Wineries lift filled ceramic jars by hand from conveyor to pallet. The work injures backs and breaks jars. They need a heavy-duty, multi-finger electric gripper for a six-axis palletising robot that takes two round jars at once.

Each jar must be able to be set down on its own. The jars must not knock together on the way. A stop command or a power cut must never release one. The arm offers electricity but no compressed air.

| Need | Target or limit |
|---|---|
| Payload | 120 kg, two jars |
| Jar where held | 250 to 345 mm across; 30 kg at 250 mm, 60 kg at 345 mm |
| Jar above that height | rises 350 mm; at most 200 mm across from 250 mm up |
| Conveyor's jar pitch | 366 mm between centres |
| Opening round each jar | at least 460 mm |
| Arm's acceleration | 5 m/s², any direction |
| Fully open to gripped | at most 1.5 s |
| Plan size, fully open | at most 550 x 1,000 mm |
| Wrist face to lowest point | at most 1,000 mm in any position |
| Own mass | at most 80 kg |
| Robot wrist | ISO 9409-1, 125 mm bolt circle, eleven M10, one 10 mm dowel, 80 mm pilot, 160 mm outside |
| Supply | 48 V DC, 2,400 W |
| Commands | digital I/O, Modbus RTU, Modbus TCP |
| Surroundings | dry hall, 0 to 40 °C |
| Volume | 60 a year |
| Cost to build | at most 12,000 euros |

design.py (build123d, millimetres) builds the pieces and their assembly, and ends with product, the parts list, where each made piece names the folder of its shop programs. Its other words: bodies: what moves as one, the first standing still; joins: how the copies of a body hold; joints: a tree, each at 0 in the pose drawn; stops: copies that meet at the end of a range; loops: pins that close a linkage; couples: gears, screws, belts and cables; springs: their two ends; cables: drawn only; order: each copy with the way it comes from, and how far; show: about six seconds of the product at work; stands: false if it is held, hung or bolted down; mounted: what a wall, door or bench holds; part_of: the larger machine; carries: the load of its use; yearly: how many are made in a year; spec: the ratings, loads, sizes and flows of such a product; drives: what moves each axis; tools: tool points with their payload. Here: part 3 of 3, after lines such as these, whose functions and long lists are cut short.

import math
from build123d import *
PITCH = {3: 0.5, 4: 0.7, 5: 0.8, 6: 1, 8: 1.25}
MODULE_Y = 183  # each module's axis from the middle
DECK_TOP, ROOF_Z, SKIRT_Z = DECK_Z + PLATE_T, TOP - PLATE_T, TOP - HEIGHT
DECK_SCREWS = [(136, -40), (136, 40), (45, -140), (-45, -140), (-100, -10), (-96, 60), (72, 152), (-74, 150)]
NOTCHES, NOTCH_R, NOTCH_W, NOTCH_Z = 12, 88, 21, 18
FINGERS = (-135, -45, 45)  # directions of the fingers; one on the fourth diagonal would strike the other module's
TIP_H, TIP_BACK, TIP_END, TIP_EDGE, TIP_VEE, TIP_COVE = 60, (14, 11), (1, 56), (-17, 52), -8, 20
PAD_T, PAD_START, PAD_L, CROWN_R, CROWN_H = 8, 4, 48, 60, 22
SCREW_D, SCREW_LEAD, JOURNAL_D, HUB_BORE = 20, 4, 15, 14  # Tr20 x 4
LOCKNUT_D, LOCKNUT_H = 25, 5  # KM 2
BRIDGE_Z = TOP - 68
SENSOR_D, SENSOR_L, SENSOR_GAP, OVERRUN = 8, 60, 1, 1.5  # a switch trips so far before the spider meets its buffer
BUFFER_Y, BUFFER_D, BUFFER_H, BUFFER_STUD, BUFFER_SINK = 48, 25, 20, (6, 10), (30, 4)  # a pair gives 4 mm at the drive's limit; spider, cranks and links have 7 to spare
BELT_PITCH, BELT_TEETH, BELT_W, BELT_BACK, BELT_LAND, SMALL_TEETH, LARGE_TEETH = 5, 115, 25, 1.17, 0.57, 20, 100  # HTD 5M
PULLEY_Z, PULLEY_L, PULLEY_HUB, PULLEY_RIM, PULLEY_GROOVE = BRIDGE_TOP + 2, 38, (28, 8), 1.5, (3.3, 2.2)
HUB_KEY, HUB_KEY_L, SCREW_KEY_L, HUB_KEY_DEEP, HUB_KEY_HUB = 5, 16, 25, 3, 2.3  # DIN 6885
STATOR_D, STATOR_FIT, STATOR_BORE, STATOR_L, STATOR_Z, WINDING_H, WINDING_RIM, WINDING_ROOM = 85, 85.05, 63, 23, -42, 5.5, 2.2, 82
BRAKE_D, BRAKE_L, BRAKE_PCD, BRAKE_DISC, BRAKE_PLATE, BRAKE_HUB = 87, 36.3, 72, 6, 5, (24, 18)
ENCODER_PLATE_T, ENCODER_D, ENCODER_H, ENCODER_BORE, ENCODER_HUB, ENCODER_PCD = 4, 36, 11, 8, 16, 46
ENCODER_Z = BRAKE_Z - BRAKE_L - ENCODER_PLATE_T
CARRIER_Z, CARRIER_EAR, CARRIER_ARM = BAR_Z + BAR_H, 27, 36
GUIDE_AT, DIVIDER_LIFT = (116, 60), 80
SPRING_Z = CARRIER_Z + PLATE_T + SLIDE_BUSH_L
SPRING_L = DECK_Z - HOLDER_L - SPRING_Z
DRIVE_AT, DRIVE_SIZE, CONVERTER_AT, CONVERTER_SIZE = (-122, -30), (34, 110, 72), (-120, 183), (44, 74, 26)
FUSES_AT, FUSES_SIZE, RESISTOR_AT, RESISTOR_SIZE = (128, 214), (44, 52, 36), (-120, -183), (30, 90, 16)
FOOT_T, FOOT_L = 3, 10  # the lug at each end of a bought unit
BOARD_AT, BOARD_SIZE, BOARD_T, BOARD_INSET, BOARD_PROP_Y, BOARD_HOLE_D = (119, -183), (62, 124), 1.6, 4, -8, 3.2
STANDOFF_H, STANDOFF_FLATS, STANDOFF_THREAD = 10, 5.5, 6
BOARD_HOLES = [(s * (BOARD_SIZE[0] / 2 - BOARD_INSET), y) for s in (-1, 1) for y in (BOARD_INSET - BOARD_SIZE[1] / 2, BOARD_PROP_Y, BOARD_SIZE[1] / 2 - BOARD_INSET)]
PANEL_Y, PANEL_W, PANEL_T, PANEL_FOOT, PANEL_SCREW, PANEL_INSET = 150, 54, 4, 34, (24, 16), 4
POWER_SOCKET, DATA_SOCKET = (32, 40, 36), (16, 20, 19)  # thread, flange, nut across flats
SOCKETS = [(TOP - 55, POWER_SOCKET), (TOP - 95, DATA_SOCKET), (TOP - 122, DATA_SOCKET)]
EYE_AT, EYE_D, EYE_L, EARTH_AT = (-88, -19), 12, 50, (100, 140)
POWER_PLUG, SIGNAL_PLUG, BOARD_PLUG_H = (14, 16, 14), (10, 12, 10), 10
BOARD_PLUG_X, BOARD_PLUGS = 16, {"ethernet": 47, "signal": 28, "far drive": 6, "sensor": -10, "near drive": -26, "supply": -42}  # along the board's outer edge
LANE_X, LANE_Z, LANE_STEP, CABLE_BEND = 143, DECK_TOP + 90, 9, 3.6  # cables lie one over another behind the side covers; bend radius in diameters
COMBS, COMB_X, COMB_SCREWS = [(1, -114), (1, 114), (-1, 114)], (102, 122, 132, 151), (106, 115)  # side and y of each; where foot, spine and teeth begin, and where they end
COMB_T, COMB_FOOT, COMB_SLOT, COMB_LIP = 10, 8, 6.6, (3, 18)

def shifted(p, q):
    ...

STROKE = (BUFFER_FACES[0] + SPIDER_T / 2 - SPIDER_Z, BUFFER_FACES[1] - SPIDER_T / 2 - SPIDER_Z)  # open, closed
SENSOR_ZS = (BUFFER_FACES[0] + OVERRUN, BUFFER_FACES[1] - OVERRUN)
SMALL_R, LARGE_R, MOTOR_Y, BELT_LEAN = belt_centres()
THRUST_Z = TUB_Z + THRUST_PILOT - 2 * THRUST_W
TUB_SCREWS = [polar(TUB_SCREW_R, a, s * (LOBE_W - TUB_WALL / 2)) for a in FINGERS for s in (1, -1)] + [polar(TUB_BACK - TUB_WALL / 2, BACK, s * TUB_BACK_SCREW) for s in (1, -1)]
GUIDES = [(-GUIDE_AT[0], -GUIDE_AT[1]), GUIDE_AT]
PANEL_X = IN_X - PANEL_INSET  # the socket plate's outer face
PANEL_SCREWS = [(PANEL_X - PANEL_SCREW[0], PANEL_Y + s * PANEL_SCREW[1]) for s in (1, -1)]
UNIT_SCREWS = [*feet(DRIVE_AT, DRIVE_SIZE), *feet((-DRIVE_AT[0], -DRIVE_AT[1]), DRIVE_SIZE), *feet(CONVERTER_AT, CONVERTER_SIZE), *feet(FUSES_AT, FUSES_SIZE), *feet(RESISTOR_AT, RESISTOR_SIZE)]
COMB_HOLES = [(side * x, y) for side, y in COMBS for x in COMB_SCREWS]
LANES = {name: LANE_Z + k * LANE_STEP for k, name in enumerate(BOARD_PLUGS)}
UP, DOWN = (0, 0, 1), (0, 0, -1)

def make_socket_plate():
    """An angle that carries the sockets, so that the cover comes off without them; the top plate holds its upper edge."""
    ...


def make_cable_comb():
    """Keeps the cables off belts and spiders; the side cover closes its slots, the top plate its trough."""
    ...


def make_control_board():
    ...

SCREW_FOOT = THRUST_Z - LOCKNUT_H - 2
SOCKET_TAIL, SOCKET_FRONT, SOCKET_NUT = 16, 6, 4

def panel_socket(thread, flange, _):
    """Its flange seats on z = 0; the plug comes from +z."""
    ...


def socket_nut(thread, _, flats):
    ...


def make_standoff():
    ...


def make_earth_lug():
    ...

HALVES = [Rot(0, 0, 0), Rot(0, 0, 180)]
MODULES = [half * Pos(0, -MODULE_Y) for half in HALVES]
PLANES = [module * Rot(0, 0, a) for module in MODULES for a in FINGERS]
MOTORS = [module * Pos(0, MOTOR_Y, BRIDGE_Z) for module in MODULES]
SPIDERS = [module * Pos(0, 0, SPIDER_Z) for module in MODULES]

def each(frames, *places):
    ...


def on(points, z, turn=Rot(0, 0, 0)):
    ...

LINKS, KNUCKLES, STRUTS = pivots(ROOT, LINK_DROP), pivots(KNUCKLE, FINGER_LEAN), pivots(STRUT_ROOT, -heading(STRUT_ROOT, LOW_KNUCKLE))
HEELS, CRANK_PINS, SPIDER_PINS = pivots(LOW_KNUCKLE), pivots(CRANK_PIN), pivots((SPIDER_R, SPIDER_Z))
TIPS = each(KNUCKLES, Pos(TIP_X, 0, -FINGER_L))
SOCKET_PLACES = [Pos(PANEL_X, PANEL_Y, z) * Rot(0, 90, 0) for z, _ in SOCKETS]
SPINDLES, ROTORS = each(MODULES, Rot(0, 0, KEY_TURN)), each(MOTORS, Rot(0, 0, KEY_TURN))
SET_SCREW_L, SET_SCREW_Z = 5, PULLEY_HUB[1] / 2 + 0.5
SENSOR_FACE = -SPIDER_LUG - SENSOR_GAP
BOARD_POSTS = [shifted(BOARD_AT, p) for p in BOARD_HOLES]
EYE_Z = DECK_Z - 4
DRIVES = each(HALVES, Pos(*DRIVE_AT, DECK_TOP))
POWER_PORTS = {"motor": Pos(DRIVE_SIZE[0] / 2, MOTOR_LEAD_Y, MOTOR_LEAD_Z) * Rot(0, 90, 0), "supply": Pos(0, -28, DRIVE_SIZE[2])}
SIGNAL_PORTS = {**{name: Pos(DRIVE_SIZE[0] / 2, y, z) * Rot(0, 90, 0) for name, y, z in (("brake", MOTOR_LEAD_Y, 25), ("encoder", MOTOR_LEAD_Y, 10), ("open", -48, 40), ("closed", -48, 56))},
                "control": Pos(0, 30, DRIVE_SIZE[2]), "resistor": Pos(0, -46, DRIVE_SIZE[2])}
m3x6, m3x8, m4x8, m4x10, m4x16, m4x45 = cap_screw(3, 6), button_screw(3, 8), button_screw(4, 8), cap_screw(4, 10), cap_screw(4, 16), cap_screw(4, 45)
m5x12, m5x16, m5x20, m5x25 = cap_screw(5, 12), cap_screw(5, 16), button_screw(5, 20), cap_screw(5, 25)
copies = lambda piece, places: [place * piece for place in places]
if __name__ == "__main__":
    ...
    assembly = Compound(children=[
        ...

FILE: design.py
        *copies(m4x10, on(UNIT_SCREWS, DECK_TOP + FOOT_T)),  # Unit screw
        *copies(make_cable_comb(), [Pos(0, y, DECK_TOP) * HALVES[side < 0] for side, y in COMBS]),  # Cable comb
        *copies(m4x16, on(COMB_HOLES, DECK_TOP + COMB_FOOT)),  # Comb screw
        *copies(make_standoff(), on(BOARD_POSTS, DECK_TOP)),  # Standoff
        Pos(*BOARD_AT, DECK_TOP + STANDOFF_H) * make_control_board(),  # Control board-1
        *copies(m3x6, on(BOARD_POSTS, DECK_TOP + STANDOFF_H + BOARD_T)),  # Board screw
        Pos(PANEL_X, PANEL_Y, DECK_TOP) * make_socket_plate(),  # Socket plate-1
        *copies(m5x12, [*on(PANEL_SCREWS, DECK_TOP + PANEL_T), Pos(*EARTH_AT, DECK_TOP + 1)]),  # Panel screw
        Pos(*EARTH_AT, DECK_TOP) * HALVES[1] * make_earth_lug(),  # Earth lug-1
        SOCKET_PLACES[0] * panel_socket(*POWER_SOCKET),  # Power socket-1
        SOCKET_PLACES[0] * Pos(0, 0, -PANEL_T) * socket_nut(*POWER_SOCKET),  # Power socket nut-1
        SOCKET_PLACES[1] * panel_socket(*DATA_SOCKET),  # Signal socket-1
        SOCKET_PLACES[2] * panel_socket(*DATA_SOCKET),  # Ethernet socket-1
        *copies(socket_nut(*DATA_SOCKET), each(SOCKET_PLACES[1:], Pos(0, 0, -PANEL_T))),  # Data socket nut
    ])

# ---------------------------------------------------------------- product
AL, AL7, SHEET, STEEL = "aluminium 6061-T6", "aluminium 7075-T6", "aluminium 5052-H32", "alloy steel 42CrMo4"
BLACK, GREY, ANODISED, DARK_STEEL = "#1c1c1e paint", "#d4d6d9 paint", "black anodised", "blackened steel"
MADE = {
    (AL, "aluminium"): ["Robot flange", "Deck", "Frame post", "Bridge", "Pillar", "Sensor post"],
    (AL, GREY): ["Top plate", "Module plate"],
    (SHEET, GREY): ["End cover", "Side cover", "Socket cover"],
    (SHEET, "aluminium"): ["Socket plate", "Encoder plate"],
    ("aluminium A356", "#b4b8bc paint"): ["Pivot housing"],
    (AL7, ANODISED): ["Upper link", "Lower link", "Finger", "Pivot block"],
    (AL7, "aluminium"): ["Spider"],
    (AL, ANODISED): ["Tip block", "Tip stub", "Root cap", "Motor housing", "Divider", "Divider bar", "Carrier", "Rod holder"],
    (STEEL, DARK_STEEL): ["Root shaft", "Root spacer", "Crank", "Coupler", "Knuckle pin", "Coupler pin"],
    ("hardened shaft steel", "steel"): ["Guide rod", "Divider rod"],
    ("steel C45", "steel"): ["Rotor shaft", "Motor shield"],
    ("phosphor bronze", "bronze"): ["Guide bush"],
    ("PETG", "black plastic"): ["Cable comb"],
    ("stainless steel 303", "stainless steel"): ["Stop washer"],
    ("steel DC01", BLACK): ["Tip holder"],
    ("rubber NBR", "black rubber"): ["Tip pad"],
    ("acetal (POM)", "black plastic"): ["Stop sleeve"],
    ("spring steel", "steel"): ["Divider spring"],
    ("FR4", "green"): ["Control board"],
}
SCREWS = {
    "ISO4762 M3x6": ["Encoder screw", "Board screw"], "ISO4762 M4x10": ["Unit screw"], "ISO4762 M4x16": ["Shield screw", "Divider bush screw", "Comb screw"], "ISO4762 M4x45": ["Brake screw"],
    "ISO4762 M5x12": ["Panel screw"], "ISO4762 M5x16": ["Rod holder screw"], "ISO7380 M5x20": ["Motor screw"], "ISO4762 M5x25": ["Nut screw"],
    "ISO4762 M6x20": ["Top screw", "Post screw", "Deck screw", "Housing screw", "Sensor post screw", "Divider screw"],
    "ISO4762 M8x20": ["Guide rod screw", "Divider rod screw"], "ISO4762 M8x25": ["Pillar screw", "Carrier screw"], "ISO4762 M8x30": ["Flange screw"],
    "ISO4026 M4x5": ["Pulley set screw"], "ISO2338 6x20": ["Flange dowel", "Block dowel"], "ISO2338 6x36": ["Housing dowel"],
}
BLACK_SCREWS = {"ISO7380 M3x8": ["End cover screw", "Side cover screw"], "ISO7380 M4x8": ["Holder screw"], "ISO4762 M6x16": ["Root screw"], "ISO4762 M8x45": ["Block screw"], "ISO4762 M8x80": ["Tip screw"]}


def thread(male, d, pitch, start, end):
    """Along z between two heights, or between two points."""
    start, end = ([0, 0, p] if isinstance(p, (int, float)) else list(p) for p in (start, end))
    return {"male": male, "d": d, "pitch": pitch, "from": start, "to": end}


def unit(name, material, finish, grams, *threads):
    return {"bought": name, "material": material, "finish": finish, "grams": grams, **({"threads": list(threads)} if threads else {})}


MOTOR = "frameless servo motor 85 x 23, 2.4 N m, 6.7 N m peak, 48 V 20 A winding, 3000 rpm, 750 W"
BRAKE = "spring-applied brake 4 N m, 24 V 20 W, bore 14, 87 x 36.3"
ENCODER = "magnetic encoder 36, bore 8, multi-turn absolute 17 bit, 5 V"
DRIVE = "servo drive 48 V, 20 A, 60 A peak, CANopen, two-channel torque-off, brake output, chopper, with keyed plugs"
LEAD_SCREW = "lead screw Tr20x4, whirled, collar and ends machined, with flanged bronze nut"
BEARING = "deep groove ball bearing 6002 2RS C3, 15 x 32 x 9"
THRUST = "angular contact ball bearing 7202 2RS, 15 x 35 x 11"
BUSH_STEEL = "mild steel strip with sintered bronze and PTFE lining"
PULLEY_THREAD = thread(False, 4, PITCH[4], (HUB_BORE / 2 + HUB_KEY_HUB, 0, SET_SCREW_Z), (PULLEY_HUB[0] / 2, 0, SET_SCREW_Z))
UNITS = {
    "Motor stator": unit(MOTOR, "laminated silicon steel", "steel", 291),
    "Motor windings": unit(MOTOR, "copper, potted", "copper", 170),
    "Motor rotor": unit(MOTOR, "steel ring with neodymium magnets", "nickel", 191),
    "Brake body": unit(BRAKE, "mild steel S235", "zinc steel", 820),
    "Brake disc": unit(BRAKE, "steel hub, aluminium disc with linings", "black linings", 80),
    "Encoder case": unit(ENCODER, "pa66", "black plastic", 18),
    "Encoder hub": unit(ENCODER, "aluminium", "aluminium", 5),
    "Screw pulley": unit("timing pulley HTD 5M, 100 teeth, 25 mm belt, bore 14, keyway", "aluminium 6061", "aluminium", 1540, PULLEY_THREAD),
    "Motor pulley": unit("timing pulley HTD 5M, 20 teeth, 25 mm belt, flanged, bore 14, keyway", "aluminium 6061", "aluminium", 48, PULLEY_THREAD),

    "Belt": {**unit("timing belt round-tooth 5 mm, 25 wide, endless, 575 long, 115 teeth", "rubber", "black rubber", 48), "flexible": True},
    "Wave washer": {**unit("wave spring washer for a 32 mm bearing seat, 31.4 x 26.5 x 0.35, 2.5 high when free", "spring steel", "blackened spring steel", 0.6), "flexible": True},
    "Hub key": unit("parallel key DIN6885 A 5 x 5 x 16, steel C45", "steel C45", "steel", 3),
    "Screw key": unit("parallel key DIN6885 A 5 x 5 x 25, steel C45", "steel C45", "steel", 4.7),
    "Tip dowel": unit("hardened dowel pin 4 m6 x 20, steel, ISO 8734", "hardened steel, 60 HRC", "ground steel", 2),
    "Lead screw": unit(LEAD_SCREW, "steel C45", "steel", 550, thread(True, JOURNAL_D, 1, SCREW_FOOT, THRUST_Z + 1)),
    "Lead nut": unit(LEAD_SCREW, "bronze", "bronze", 350),
    "Bearing inner ring": unit(BEARING, "bearing steel", "steel", 10),
    "Bearing outer ring": unit(BEARING, "bearing steel", "steel", 21),
    "Thrust inner ring": unit(THRUST, "bearing steel", "steel", 15),
    "Thrust outer ring": unit(THRUST, "bearing steel", "steel", 31),
    "Thrust shim": unit("shim ring DIN 988 25 x 35 x 0.5", "steel", "steel", 1.8),
    "Locknut": unit("slotted locknut M15x1, self-locking", "steel", DARK_STEEL, 10, thread(False, JOURNAL_D, 1, 0, LOCKNUT_H)),
    "Divider bush": unit("plain linear bush 16 x 28 x 70, long, flanged, polymer-lined, 7 kN static", "aluminium", ANODISED, 95),
    "Damping ring": unit("damping ring 26 x 16.5 x 10, polyurethane 90 Shore A", "TPU", "black rubber", 4),
    "Coupler bush": unit("wrapped composite bush 12 x 14 x 12", BUSH_STEEL, "tin-plated steel", 3.5),
    "Knuckle bush": unit("flanged composite bush 12 x 14 x 12, flange 20", BUSH_STEEL, "tin-plated steel", 4.9),
    "Root bush": unit("flanged composite bush 25 x 28 x 11.5, flange 35", BUSH_STEEL, "tin-plated steel", 15),
    **{name: unit("shaft circlip DIN 471 12 x 1, groove 11.5 x 1.1", "spring steel", "blackened spring steel", 0.5) for name in ("Coupler circlip", "Knuckle circlip")},
    "Brake circlip": unit("shaft circlip DIN 471 14 x 1, groove 13.4 x 1.1", "spring steel", "blackened spring steel", 0.6),
    "Buffer": unit("polyurethane buffer 25 x 20 M6, one stud 10 mm, 95 Shore A, 1300 N/mm", "TPU", "black rubber", 20, thread(True, BUFFER_STUD[0], PITCH[6], -BUFFER_STUD[1], 0)),
    "Limit switch": unit("inductive proximity sensor M8x1, factor 1, 2 mm on aluminium, PNP, 24 V", "brass, nickel plated", "nickel", 20, thread(True, SENSOR_D, 1, -SENSOR_L, 0)),
    "Divider sensor": unit("photoelectric distance sensor M12x1, 400 mm, PNP, 24 V", "brass, nickel plated", "nickel", 25, thread(True, EYE_D, 1, -EYE_L, 0)),
    "Servo drive": unit(DRIVE, "aluminium", "#2a3f66 paint", 380),
    "Power plug": unit(DRIVE, "pa66", "green plastic", 6),
    "Signal plug": unit(DRIVE, "pa66", "green plastic", 2),
    "Converter": unit("DC-DC converter 48 V to 24 V, 4 A, 96 W, potted", "aluminium", "aluminium", 140),
    "Fuse block": unit("distribution block 63 A with fuses 2 x 30 A and 5 A, 58 V", "pa66", "grey plastic", 110),
    "Braking resistor": unit("aluminium-clad resistor 4.7 ohm, 100 W", "aluminium", "gold anodised", 100),
    "Standoff": unit("male-female hexagon standoff M3 x 10 + 6, 5.5 across flats, brass", "brass", "brass", 2.2, thread(True, 3, PITCH[3], -0.75, -STANDOFF_THREAD), thread(False, 3, PITCH[3], STANDOFF_H, STANDOFF_H - STANDOFF_THREAD)),
    "Earth lug": unit("ring terminal M5, 6 mm2", "copper", "tin", 2),
    "Power socket": unit("panel receptacle for power, M32 body, 3 poles and earth, keyed, 63 A, 60 V", "brass, nickel plated", "nickel", 85, thread(True, POWER_SOCKET[0], 1.5, -SOCKET_TAIL, 0)),
    "Power socket nut": unit("backnut for a panel receptacle, M32x1.5", "brass", "nickel", 11, thread(False, POWER_SOCKET[0], 1.5, -SOCKET_NUT, 0)),
    "Signal socket": unit("panel receptacle for signals, A-coded, 12 poles, M16 body, with leads, 30 V 1.5 A", "brass, nickel plated", "nickel", 21, thread(True, DATA_SOCKET[0], 1.5, -SOCKET_TAIL, 0)),
    "Ethernet socket": unit("panel receptacle for Ethernet, D-coded, 4 poles, M16 body, with leads", "brass, nickel plated", "nickel", 21, thread(True, DATA_SOCKET[0], 1.5, -SOCKET_TAIL, 0)),
    "Data socket nut": unit("backnut for a panel receptacle, M16x1.5", "brass", "nickel", 4, thread(False, DATA_SOCKET[0], 1.5, -SOCKET_NUT, 0)),
}
pieces = {
    **{name: {"folder": name.lower().replace(" ", "_"), "material": material, "finish": finish} for (material, finish), names in MADE.items() for name in names},
    **{name: {"bought": size, "finish": "zinc steel" if "screw" in name else "steel"} for size, names in SCREWS.items() for name in names},
    **{name: {"bought": size, "finish": DARK_STEEL} for size, names in BLACK_SCREWS.items() for name in names},
    **UNITS,
}


def share(name, k, count=1, *which):
    """The copies that belong to the k-th module or finger, where each has count of them; or some of these."""
    return [f"{name}-{k * count + i + 1}" for i in which or range(count)]


def one(name, k, count=1, which=0):
    return share(name, k, count, which)[0]


def spot(place, *at):
    return [round(v, 3) for v in (place * Pos(*at)).position] if at else [round(v, 3) for v in place.position]


def way(place, *along):
    return [round(v, 6) for v in (place * Pos(*along)).position - place.position]


def put(copies, source=UP, travel=60):
    return {"put": [copies] if isinstance(copies, str) else copies, "from": list(source), "travel": travel}


def group(name, steps, source, travel):
    return [{"group": name, "steps": steps}, put(f"@{name}", source, travel)]


def hinge(name, base, moves, place, axis=(0, 1, 0), **more):
    return {"name": name, "type": "hinge", "on": base, "moves": moves, "at": spot(place), "axis": way(place, *axis), **more}


bodies, joins, joints, loops, couples, stops, drives, modules = {"frame": []}, [], [], [], [], [], [], []
MOTOR_TORQUE, TORQUE_LIMIT, MOTOR_RPM = 2.4, 4.2, 3000  # N m: rated, and what the servo drive allows for the moment of gripping, as screw and linkage are sized for it
EFFICIENCY = 0.95 * 0.35 * 0.91  # belt, screw, guide bushes
SCREW_GAIN = LARGE_TEETH / SMALL_TEETH * EFFICIENCY * 2 * math.pi * 1000 / SCREW_LEAD  # newtons at the spider for each N m of the motor
RATED, PEAK = (100 * math.floor(torque * SCREW_GAIN / 100) for torque in (MOTOR_TORQUE, TORQUE_LIMIT))
SPEED = MOTOR_RPM / 60 * SMALL_TEETH / LARGE_TEETH * SCREW_LEAD
# On the largest jar, 345 mm and 60 kg, a pad moves 4.1 mm for each mm of the spider: the three fingers press with 2400 N in all, and screw and brake then lock.
# At a friction of 0.5 that holds twice the jar's weight.

for m, side in enumerate(("near", "far")):
    module, spider, screw, rotor, grip = MODULES[m], f"{side} spider", f"{side} screw", f"{side} rotor", f"{side} grip"
    get = lambda name, count=1, which=0: one(name, m, count, which)
    bearing = lambda which: [get("Bearing inner ring", 3, which), get("Bearing outer ring", 3, which)]
    thrust = lambda which: [get("Thrust inner ring", 2, which), get("Thrust outer ring", 2, which)]
    bodies[spider] = [get("Spider"), get("Lead nut"), *share("Nut screw", m, 4), *share("Guide bush", m, 2)]
    bodies[screw] = [get("Lead screw"), get("Screw pulley"), get("Screw key"), get("Pulley set screw", 2, 0), get("Locknut"), *share("Thrust inner ring", m, 2), bearing(2)[0]]
    bodies[rotor] = [get("Rotor shaft"), get("Motor rotor"), get("Motor pulley"), *share("Hub key", m, 2), get("Pulley set screw", 2, 1), get("Brake disc"), get("Brake circlip"), get("Encoder hub"), bearing(0)[0], bearing(1)[0]]
    # Over this range the pads go from a circle of 505 mm to one of 146; the rated opening is 460
    joints += [{"name": grip, "type": "slide", "on": "frame", "moves": spider, "at": spot(SPIDERS[m]), "axis": list(UP), "range": [round(v, 1) for v in STROKE]},
               hinge(screw, "frame", screw, SPIDERS[m], UP), hinge(rotor, "frame", rotor, MOTORS[m], UP)]
    stops += [{"joint": grip, "at": round(STROKE[end], 1), "between": [get("Spider"), get("Buffer", 4, 2 * end)]} for end in (0, 1)]
    couples += [{"follows": screw, "drive": grip, "ratio": -360 / SCREW_LEAD, "between": [get("Lead screw"), get("Lead nut")], "unit": True},
                {"follows": rotor, "drive": screw, "between": [get("Motor pulley"), get("Screw pulley")], "belt": get("Belt")}]
    drives += [{"joint": grip, "by": [get("Motor stator"), get("Motor rotor")], "rated": RATED, "peak": PEAK, "speed": SPEED, "brake": True}]
    joins += [[get("Motor stator"), get("Motor housing"), "glue"], [get("Motor rotor"), get("Rotor shaft"), "glue"], [get("Encoder hub"), get("Rotor shaft"), "glue"],
              *[[bearing(which)[0], get(shaft), "press"] for which, shaft in enumerate(("Rotor shaft", "Rotor shaft", "Lead screw"))], [bearing(0)[1], get("Motor housing"), "glue"], [get("Brake circlip"), get("Rotor shaft"), "snap"],
              *[[bush, get("Spider"), "press"] for bush in share("Guide bush", m, 2)], *[[pin, get("Pivot housing"), "press"] for pin in share("Housing dowel", m, 2)], [get("Block dowel"), get("Pivot block"), "press"]]
    roots, block_bushes, couplings, hands = [], [], [], []
    for f in range(m * len(FINGERS), (m + 1) * len(FINGERS)):
        part = lambda name, count=1, which=0: one(name, f, count, which)
        link, strut, finger, coupler = (f"{name} {f + 1}" for name in ("upper link", "lower link", "finger", "coupler"))
        left, right, outward, back, up = way(PLANES[f], 0, 1, 0), way(PLANES[f], 0, -1, 0), way(LINKS[f], 1, 0, 0), way(TIPS[f], 1, 0, 0), way(TIPS[f], 0, 0, 1)
        pair = lambda name, count=2, first=0, travel=20: [put(part(name, count, first), left, travel), put(part(name, count, first + 1), right, travel)]
        pinned = lambda kind, count, which, travel: [put(part(f"{kind} pin", count, which), left, travel), put(part(f"{kind} circlip", count, which), right, 6)]
        bodies[link] = [part("Upper link"), part("Root shaft"), part("Crank"), *[c for name in ("Root spacer", "Root cap", "Root screw") for c in share(name, f, 2)],
                        part("Coupler pin", 2, 0), part("Coupler circlip", 2, 0), part("Knuckle pin", 3, 0), part("Knuckle circlip", 3, 0)]
        bodies[strut] = [part("Lower link"), *share("Knuckle pin", f, 3, 1, 2), *share("Knuckle circlip", f, 3, 1, 2)]
        bodies[finger] = [*[part(name) for name in ("Finger", "Tip block", "Tip holder", "Tip stub", "Tip screw")], *[c for name in ("Tip dowel", "Tip pad", "Holder screw") for c in share(name, f, 2)], *share("Knuckle bush", f, 6, 0, 1, 2, 3)]
        bodies[coupler] = [part("Coupler"), *share("Coupler bush", f, 2)]
        bodies[spider] += [part("Coupler pin", 2, 1), part("Coupler circlip", 2, 1)]
        joints += [hinge(f"root {f + 1}", "frame", link, LINKS[f]), hinge(f"knuckle {f + 1}", link, finger, KNUCKLES[f]), hinge(f"lower root {f + 1}", "frame", strut, STRUTS[f]), hinge(coupler, spider, coupler, SPIDER_PINS[f])]
        loops += [{"between": [coupler, link], "at": spot(CRANK_PINS[f]), "axis": left}, {"between": [strut, finger], "at": spot(HEELS[f]), "axis": left}]
        joins += [*[[bush, get("Pivot housing"), "press"] for bush in share("Root bush", f, 2)], *[[bush, part("Finger"), "press"] for bush in share("Knuckle bush", f, 6, 0, 1, 2, 3)],
                  *[[bush, get("Pivot block"), "press"] for bush in share("Knuckle bush", f, 6, 4, 5)], *[[bush, part("Coupler"), "press"] for bush in share("Coupler bush", f, 2)],
                  *[[pin, part("Tip block"), "press"] for pin in share("Tip dowel", f, 2)], *[[pad, part("Tip block"), "glue"] for pad in share("Tip pad", f, 2)],
                  *[[part(f"{kind} circlip", count, k), part(f"{kind} pin", count, k), "snap"] for kind, count in (("Coupler", 2), ("Knuckle", 3)) for k in range(count)]]  # the circlips are spread with pliers
        roots += [*pair("Root bush"),
                  *group(f"crank {f + 1}", [{"put": [part("Coupler")]}, put(share("Coupler bush", f, 2), left, 20), put(part("Crank"), DOWN, 40), *pinned("Coupler", 2, 0, 40)], UP, 80),
                  *pair("Root spacer", travel=45), put(part("Upper link"), outward, 100), put(part("Root shaft"), left, 145), *pair("Root cap"), *pair("Root screw")]
        block_bushes += pair("Knuckle bush", 6, 4)
        couplings += pinned("Coupler", 2, 1, 36)
        tip = [{"put": [part("Tip block")]}, put(share("Tip dowel", f, 2), up, 20), *[put(pad, way(TIPS[f], -1, 0, 0), 10) for pad in share("Tip pad", f, 2)]]
        hands += [put(part("Lower link"), way(STRUTS[f], 1, 0, 0), 50), *pinned("Knuckle", 3, 2, 60),
                  *group(finger, [{"put": [part("Finger")]}, *pair("Knuckle bush", 6, 0), *pair("Knuckle bush", 6, 2), put(part("Tip holder"), back, 30), put(share("Holder screw", f, 2), back, 12),
                                  *group(f"tip {f + 1}", tip, [-v for v in up], 20), put(part("Tip stub"), [-v for v in up], 20), put(part("Tip screw"), [-v for v in up], 85)], outward, 60),
                  *pinned("Knuckle", 3, 0, 60), *pinned("Knuckle", 3, 1, 60)]
    aside = way(SPINDLES[m], 1, 0, 0)
    # The rotor is bonded to its shaft on the bench, and goes into the stator with it
    motor = [{"put": [get("Motor housing")]}, put(bearing(0), DOWN), put([get("Motor stator"), get("Motor windings"), get("Motor rotor")], DOWN), put(get("Rotor shaft"), DOWN, 110), put(bearing(1), DOWN, 70),
             put(get("Wave washer"), DOWN, 70), put(get("Motor shield"), DOWN, 70), put(share("Shield screw", m, 4), DOWN, 20), put(get("Hub key", 2, 1), aside, 10), put([get("Brake body"), get("Brake disc")], DOWN),
             put(get("Brake circlip"), DOWN, 40), put(get("Encoder plate"), DOWN, 20), put(share("Brake screw", m, 3), DOWN), put([get("Encoder case"), get("Encoder hub")], DOWN, 20), put(share("Encoder screw", m, 2), DOWN, 20)]
    # The belt is hooked round the motor's pulley and slid onto the large one with the motor moved in; then the motor is drawn out and screwed fast
    modules += group(f"{side} module", [
        {"put": [get("Pivot housing")]}, *roots, put(share("Guide rod", m, 2), UP, 100), put(share("Guide rod screw", m, 2), DOWN, 30), put(share("Housing dowel", m, 2)),
        *group(f"{side} plate", [{"put": [get("Module plate")]}, put([*share("Pillar", m, 2), get("Sensor post"), *share("Buffer", m, 4, 0, 1)]), put([*share("Pillar screw", m, 4, 0, 1), *share("Sensor post screw", m, 4, 0, 1)], DOWN, 30)], UP, 140),
        put(share("Housing screw", m, len(TUB_SCREWS)), UP, 30),
        *group(spider, [{"put": [get("Spider")]}, put(share("Guide bush", m, 2), DOWN), put([get("Lead screw"), get("Lead nut")], DOWN, 130), put(share("Nut screw", m, 4), DOWN, 30)], UP, 270),
        put(get("Thrust shim"), DOWN, 40), put(thrust(0), DOWN, 40), put(thrust(1), DOWN, 30), put(get("Locknut"), DOWN, 20),
        *group(f"{side} block", [{"put": [get("Pivot block")]}, *block_bushes, put(get("Block dowel"), UP, 20)], DOWN, 40), put(share("Block screw", m, 4), DOWN, 45), *couplings,
        *group(f"{side} bridge", [{"put": [get("Bridge")]}, put(share("Buffer", m, 4, 2, 3), DOWN, 20), *group(f"{side} motor", motor, DOWN, 60), put(share("Motor screw", m, 4), UP, 30)], UP, 160),
        put([*share("Pillar screw", m, 4, 2, 3), *share("Sensor post screw", m, 4, 2, 3)], UP, 30), put(bearing(2), UP, 55), put([get("Screw key"), get("Hub key", 2, 0)], aside, 10),
        put([get("Screw pulley"), get("Motor pulley")], UP, 45), put(share("Pulley set screw", m, 2), aside, 90), {"put": [get("Belt")], "in_place": "wound"},
        put(share("Limit switch", m, 2), way(module, 0, -1, 0), 60), *hands], DOWN, 180)
    modules += [put(share("Deck screw", m, len(DECK_SCREWS)), UP, 30)]


def every(name, count):
    return share(name, 0, count)


bodies["divider"] = ["Divider-1", "Divider bar-1", "Carrier-1", *every("Divider screw", 6), *every("Carrier screw", 8), *every("Divider bush", 2), *every("Divider bush screw", 8), *every("Stop sleeve", 2)]
joints += [{"name": "divider", "type": "slide", "on": "frame", "moves": "divider", "at": [0, 0, CARRIER_Z], "axis": list(UP), "range": [0, DIVIDER_LIFT]}]
stops += [{"joint": "divider", "at": 0, "between": ["Carrier-1", "Damping ring-1"]}, {"joint": "divider", "at": DIVIDER_LIFT, "between": ["Stop sleeve-1", "Rod holder-1"]}]
joins += [["Flange dowel-1", "Top plate-1", "press"], *[[one("Stop sleeve", k), one("Divider bush", k), "rests"] for k in range(2)]]
# All screws and set screws go in with medium threadlocker; lead screws, nuts and guide bushes get food-grade grease.
order = [
    {"put": ["Deck-1"]}, put(every("Frame post", 6)), put(every("Post screw", 12), DOWN, 30), *modules,
    put(every("Rod holder", 2), DOWN), put(every("Rod holder screw", 6), DOWN, 25), put(every("Divider rod", 2), DOWN), put(share("Divider rod screw", 0, 2), UP, 30),
    put(every("Divider spring", 2), DOWN, 260), put(every("Stop sleeve", 2), DOWN, 180),
    *group("divider", [{"put": ["Divider bar-1"]}, put("Divider-1", DOWN, 40), put(every("Divider screw", 6), (0, -1, 0), 30), put("Carrier-1"), put(every("Carrier screw", 8), UP, 30),
                       put(every("Divider bush", 2)), put(every("Divider bush screw", 8), UP, 20)], DOWN, 100),
    put(every("Damping ring", 2), DOWN, 20), put(every("Stop washer", 2), DOWN, 20), put(share("Divider rod screw", 1, 2), DOWN, 30),
    *[put([one("Servo drive", k), *share("Power plug", k, len(POWER_PORTS)), *share("Signal plug", k, len(SIGNAL_PORTS))], UP, 160) for k in range(2)],
    put(["Converter-1", "Fuse block-1", "Braking resistor-1", "Divider sensor-1", "Earth lug-1", *every("Standoff", len(BOARD_HOLES))], UP, 160), put(every("Unit screw", len(UNIT_SCREWS)), UP, 20),
    put(every("Cable comb", len(COMBS)), UP, 160), put(every("Comb screw", len(COMB_HOLES)), UP, 20),
    put("Control board-1", UP, 160), put(every("Board screw", len(BOARD_HOLES)), UP, 20), put("Socket plate-1", UP, 160), put(every("Panel screw", 3), UP, 20),
    put(["Power socket-1", "Signal socket-1", "Ethernet socket-1"], (1, 0, 0), 30), put(["Power socket nut-1", *every("Data socket nut", 2)], (-1, 0, 0), 16),
    put("Top plate-1"), put(every("Top screw", 18), UP, 30), put("Flange dowel-1"), put("Robot flange-1"), put(every("Flange screw", NOTCHES), UP, 40),
    *[step for k, s in enumerate((-1, 1)) for step in (put(one("End cover", k), (0, s, 0), 150), put(share("End cover screw", k, 9), (0, s, 0), 15))],
    *[step for k, (s, cover) in enumerate(((-1, "Side cover-1"), (1, "Socket cover-1"))) for step in (put(cover, (s, 0, 0), 30), put(share("Side cover screw", k, 10), (s, 0, 0), 15))],
]


def cable(d, colour, *corners, half=HALVES[0]):
    """Straight runs from corner to corner, joined by even bends; all of it lies on the frame."""
    points = [(half * Pos(*p)).position for p in corners]
    runs = [(b - a).normalized() for a, b in zip(points, points[1:])]
    through = [(points[0], runs[0])]
    for corner, before, after in zip(points[1:], runs, runs[1:]):
        setback = CABLE_BEND * d * math.tan(math.radians(before.get_angle(after)) / 2)
        through += [(corner - before * setback, before), (corner + after * setback, after)]
    return {"d": d, "finish": f"{colour} rubber", "through": [["frame", [round(v, 2) for v in p], [round(v, 4) for v in run]] for p, run in [*through, (points[-1], runs[-1])]]}


def port(name, k=0):
    """Where a cable enters one of a drive's plugs."""
    return spot(DRIVES[k] * {**POWER_PORTS, **SIGNAL_PORTS}[name], 0, 0, (POWER_PLUG if name in POWER_PORTS else SIGNAL_PLUG)[2])


def rising(end, z):
    """From a terminal that looks up, to a height."""
    return [tuple(end), (*end[:2], z)]


def terminal(at, size, x, y):
    return at[0] + x, at[1] + y, DECK_TOP + size[2]


def to_board(name, *start, joins_at):
    """Along the lane of one of the board's plugs, and down into it."""
    end = (*shifted(BOARD_AT, (BOARD_PLUG_X, BOARD_PLUGS[name])), DECK_TOP + STANDOFF_H + BOARD_T + BOARD_PLUG_H)
    return *start, (LANE_X, joins_at, LANES[name]), *rising(end, LANES[name])[::-1]


FEED_Z, TAIL_X, MOTOR_AT = ROOF_Z - 15, PANEL_X - SOCKET_TAIL, MOTOR_Y - MODULE_Y
POWER_Z, SIGNAL_Z, ETHERNET_Z = (z for z, _ in SOCKETS)
SWITCH_TAIL = SENSOR_FACE - SENSOR_L - MODULE_Y
fuses = lambda x, y: terminal(FUSES_AT, FUSES_SIZE, x, y)
converter = lambda y: terminal(CONVERTER_AT, CONVERTER_SIZE, 0, y)

# Supply rails
#   48 V, 50 A: the robot's supply -> power socket -> two 10 mm2 cores -> fuse block; the earth core goes to the lug on the deck
#   48 V, 30 A fuse, twice: fuse block -> 2 x 4 mm2 -> each servo drive (20 A, 60 A for 2 s)
#   48 V, 5 A fuse: fuse block -> 2 x 0.75 mm2 -> converter
#   24 V, 4 A: converter -> 2 x 0.75 mm2 -> control board -> drive logic, brakes and sensors
#   3.3 V, 0.5 A: regulator on the control board; 5 V, 0.2 A: each drive, for its encoder
# Loads and inputs
#   motors: each on its drive's power stage, by their three 2.5 mm2 leads
#   brakes, 24 V 0.8 A: each on its drive's brake output, by 2 x 0.5 mm2; the board's two brake switches feed these outputs through the control cables
#   encoders: each on its drive's feedback input, by a screened cable
#   limit switches, open and closed: on their drive's inputs, by their own 3-core leads
#   divider sensor: on an isolated input of the board, by its own 3-core lead
#   braking resistor: on the near drive's chopper, by 2 x 1.5 mm2; both drives share the 48 V bus
#   stop: the cell's button comes in on two channels of the signal socket, and passes through the board and the control cables to both drives'
#   torque-off inputs; the first channel also holds the brake switches on, so a stop or a broken wire cuts the torque and closes the brakes
#   digital I/O and Modbus RTU: signal socket -> board; Modbus TCP: Ethernet socket -> board; CAN: board -> both drives, in the control cables
cables = [
    *[cable(6.5, colour, (TAIL_X, PANEL_Y, z), (fuses(-16, y)[0], PANEL_Y, z), *rising(fuses(-16, y), z)[::-1]) for colour, y, z in (("red", 2, POWER_Z + 9), ("black", -14, POWER_Z - 1))],
    cable(5, "green", (TAIL_X, PANEL_Y, POWER_Z - 10), (EARTH_AT[0], PANEL_Y, POWER_Z - 10), (EARTH_AT[0], EARTH_AT[1] + 46, POWER_Z - 46), (EARTH_AT[0], EARTH_AT[1] + 46, DECK_TOP + 3), (EARTH_AT[0], EARTH_AT[1] + 16, DECK_TOP + 3)),
    cable(8, "black", *rising(fuses(2, -14), FEED_Z), (131, 102, FEED_Z), *rising(port("supply", 1), FEED_Z)[::-1]),
    cable(8, "black", *rising(fuses(12, 14), FEED_Z), (140, 42, FEED_Z), (100, 0, FEED_Z), (-100, 0, FEED_Z), *rising(port("supply"), FEED_Z)[::-1]),
    cable(5, "black", *rising(fuses(-8, 18), LANES["supply"]), *[(x, y, LANES["supply"]) for x, y in ((120, 165), (140, 126), (LANE_X, 60), (100, 20), (-100, 20), (-LANE_X, 60), (-LANE_X, 130))], *rising(converter(25), LANES["supply"])[::-1]),
    cable(5, "black", *to_board("supply", *rising(converter(-25), LANES["near drive"]), *[(x, y, LANES["near drive"]) for x, y in ((-LANE_X, 126), (-LANE_X, 50), (-100, 10), (96, 10))], joins_at=-36)),
    cable(6, "grey", *to_board("signal", (TAIL_X, PANEL_Y, SIGNAL_Z), (104, PANEL_Y, SIGNAL_Z), (104, 100, LANES["signal"]), joins_at=72)),
    cable(5, "green", *to_board("ethernet", (TAIL_X, PANEL_Y, ETHERNET_Z), (113, PANEL_Y, ETHERNET_Z), (113, 100, LANES["ethernet"] - 3), joins_at=78)),
    cable(6, "purple", *to_board("far drive", *rising(port("control", 1), LANES["far drive"]), joins_at=-40)),
    cable(6, "purple", *to_board("near drive", *rising(port("control"), LANES["near drive"]), (90, 0, LANES["near drive"]), joins_at=-50)),
    cable(3.5, "grey", *to_board("sensor", *rising((*EYE_AT, EYE_Z + EYE_L), LANES["sensor"]), (84, -10, LANES["sensor"]), joins_at=-66)),
    cable(5, "white", *rising(terminal(RESISTOR_AT, RESISTOR_SIZE, 0, 35), LANES["far drive"]), *rising(port("resistor"), LANES["far drive"])[::-1]),
]
for half in HALVES:
    x, y, z = port("motor")
    cables += [*[cable(3.6, colour, (x, y + aside, z), (WINDING_RIM - STATOR_D / 2, y + aside, z), half=half) for colour, aside in (("brown", -4), ("black", 0), ("grey", 4))],
               cable(4, "black", port("brake"), (-BRAKE_D / 2, *port("brake")[1:]), half=half),
               cable(4, "green", port("encoder"), (-76, *port("encoder")[1:]), (-50, MOTOR_AT, BRIDGE_Z + ENCODER_Z - FOOT_T), (-ENCODER_D / 2, MOTOR_AT, BRIDGE_Z + ENCODER_Z - FOOT_T), half=half)]
    for name, z in zip(("open", "closed"), SENSOR_ZS):
        x, y, high = port(name)
        cables += [cable(3.5, "grey", (0, SWITCH_TAIL, z), (0, SWITCH_TAIL - 16, z), (-40, SWITCH_TAIL - 16, z), (-92, SWITCH_TAIL + 36, high), (x + 14, y, high), (x, y, high), half=half)]

product = {
    "name": "Six-finger heavy-duty servo gripper",
    "yearly": 60,
    "part_of": "six-axis palletising robot",
    "stands": False,
    "mounted": ["Robot flange-1"],
    "pieces": pieces,
    "bodies": bodies,
    "joins": joins,
    "joints": joints,
    "loops": loops,
    "couples": couples,
    "stops": stops,
    "drives": drives,
    "springs": [{"copy": one("Divider spring", k), "from": ["frame", [x, y, SPRING_Z + SPRING_L]], "to": ["divider", [x, y, SPRING_Z]]} for k, (x, y) in enumerate(GUIDES)],
    "tools": [{"on": one("Tip block", f), "at": spot(tip, TIP_VEE - PAD_T, 0, CROWN_H / 2 - TIP_H), "payload_kg": 120 / len(TIPS)} for f, tip in enumerate(TIPS)],
    "carries": [{"on": every("Tip block", 6), "newtons": 1180}],
    "cables": cables,
    "order": order,
    "show": [
        {"move": {"near grip": -21, "far grip": -21}, "seconds": 0.9},
        {"move": {"divider": 50}, "seconds": 0.7},
        {"move": {"near grip": 9, "far grip": 9, "divider": 0}, "seconds": 1.2},
        {"move": {"near grip": -8}, "seconds": 0.7},
        {"move": {"far grip": -8}, "seconds": 0.7},
        {"move": {"near grip": 25, "far grip": 25}, "seconds": 1.3},
        {"move": {"near grip": 0, "far grip": 0}, "seconds": 1},
    ],
    "spec": {"grams": 80000, "volts": 48, "watts": 2400, "mates": [["Robot flange-1", "PCD 125"]],
             "loads": [{"on": "Tip block-1", "newtons": 400, "way": list(DOWN)},  # a finger's share of the 240 kg proof load
                       {"on": "Tip block-2", "newtons": 800, "way": way(PLANES[1], 1, 0, 0)},  # its third of the grip on a jar, at the drive's limit
                       {"on": "Tip block-3", "newtons": 1200, "way": way(PLANES[2], 1, 0, 0)}]},  # half of it, if the opposed fingers take it all
}
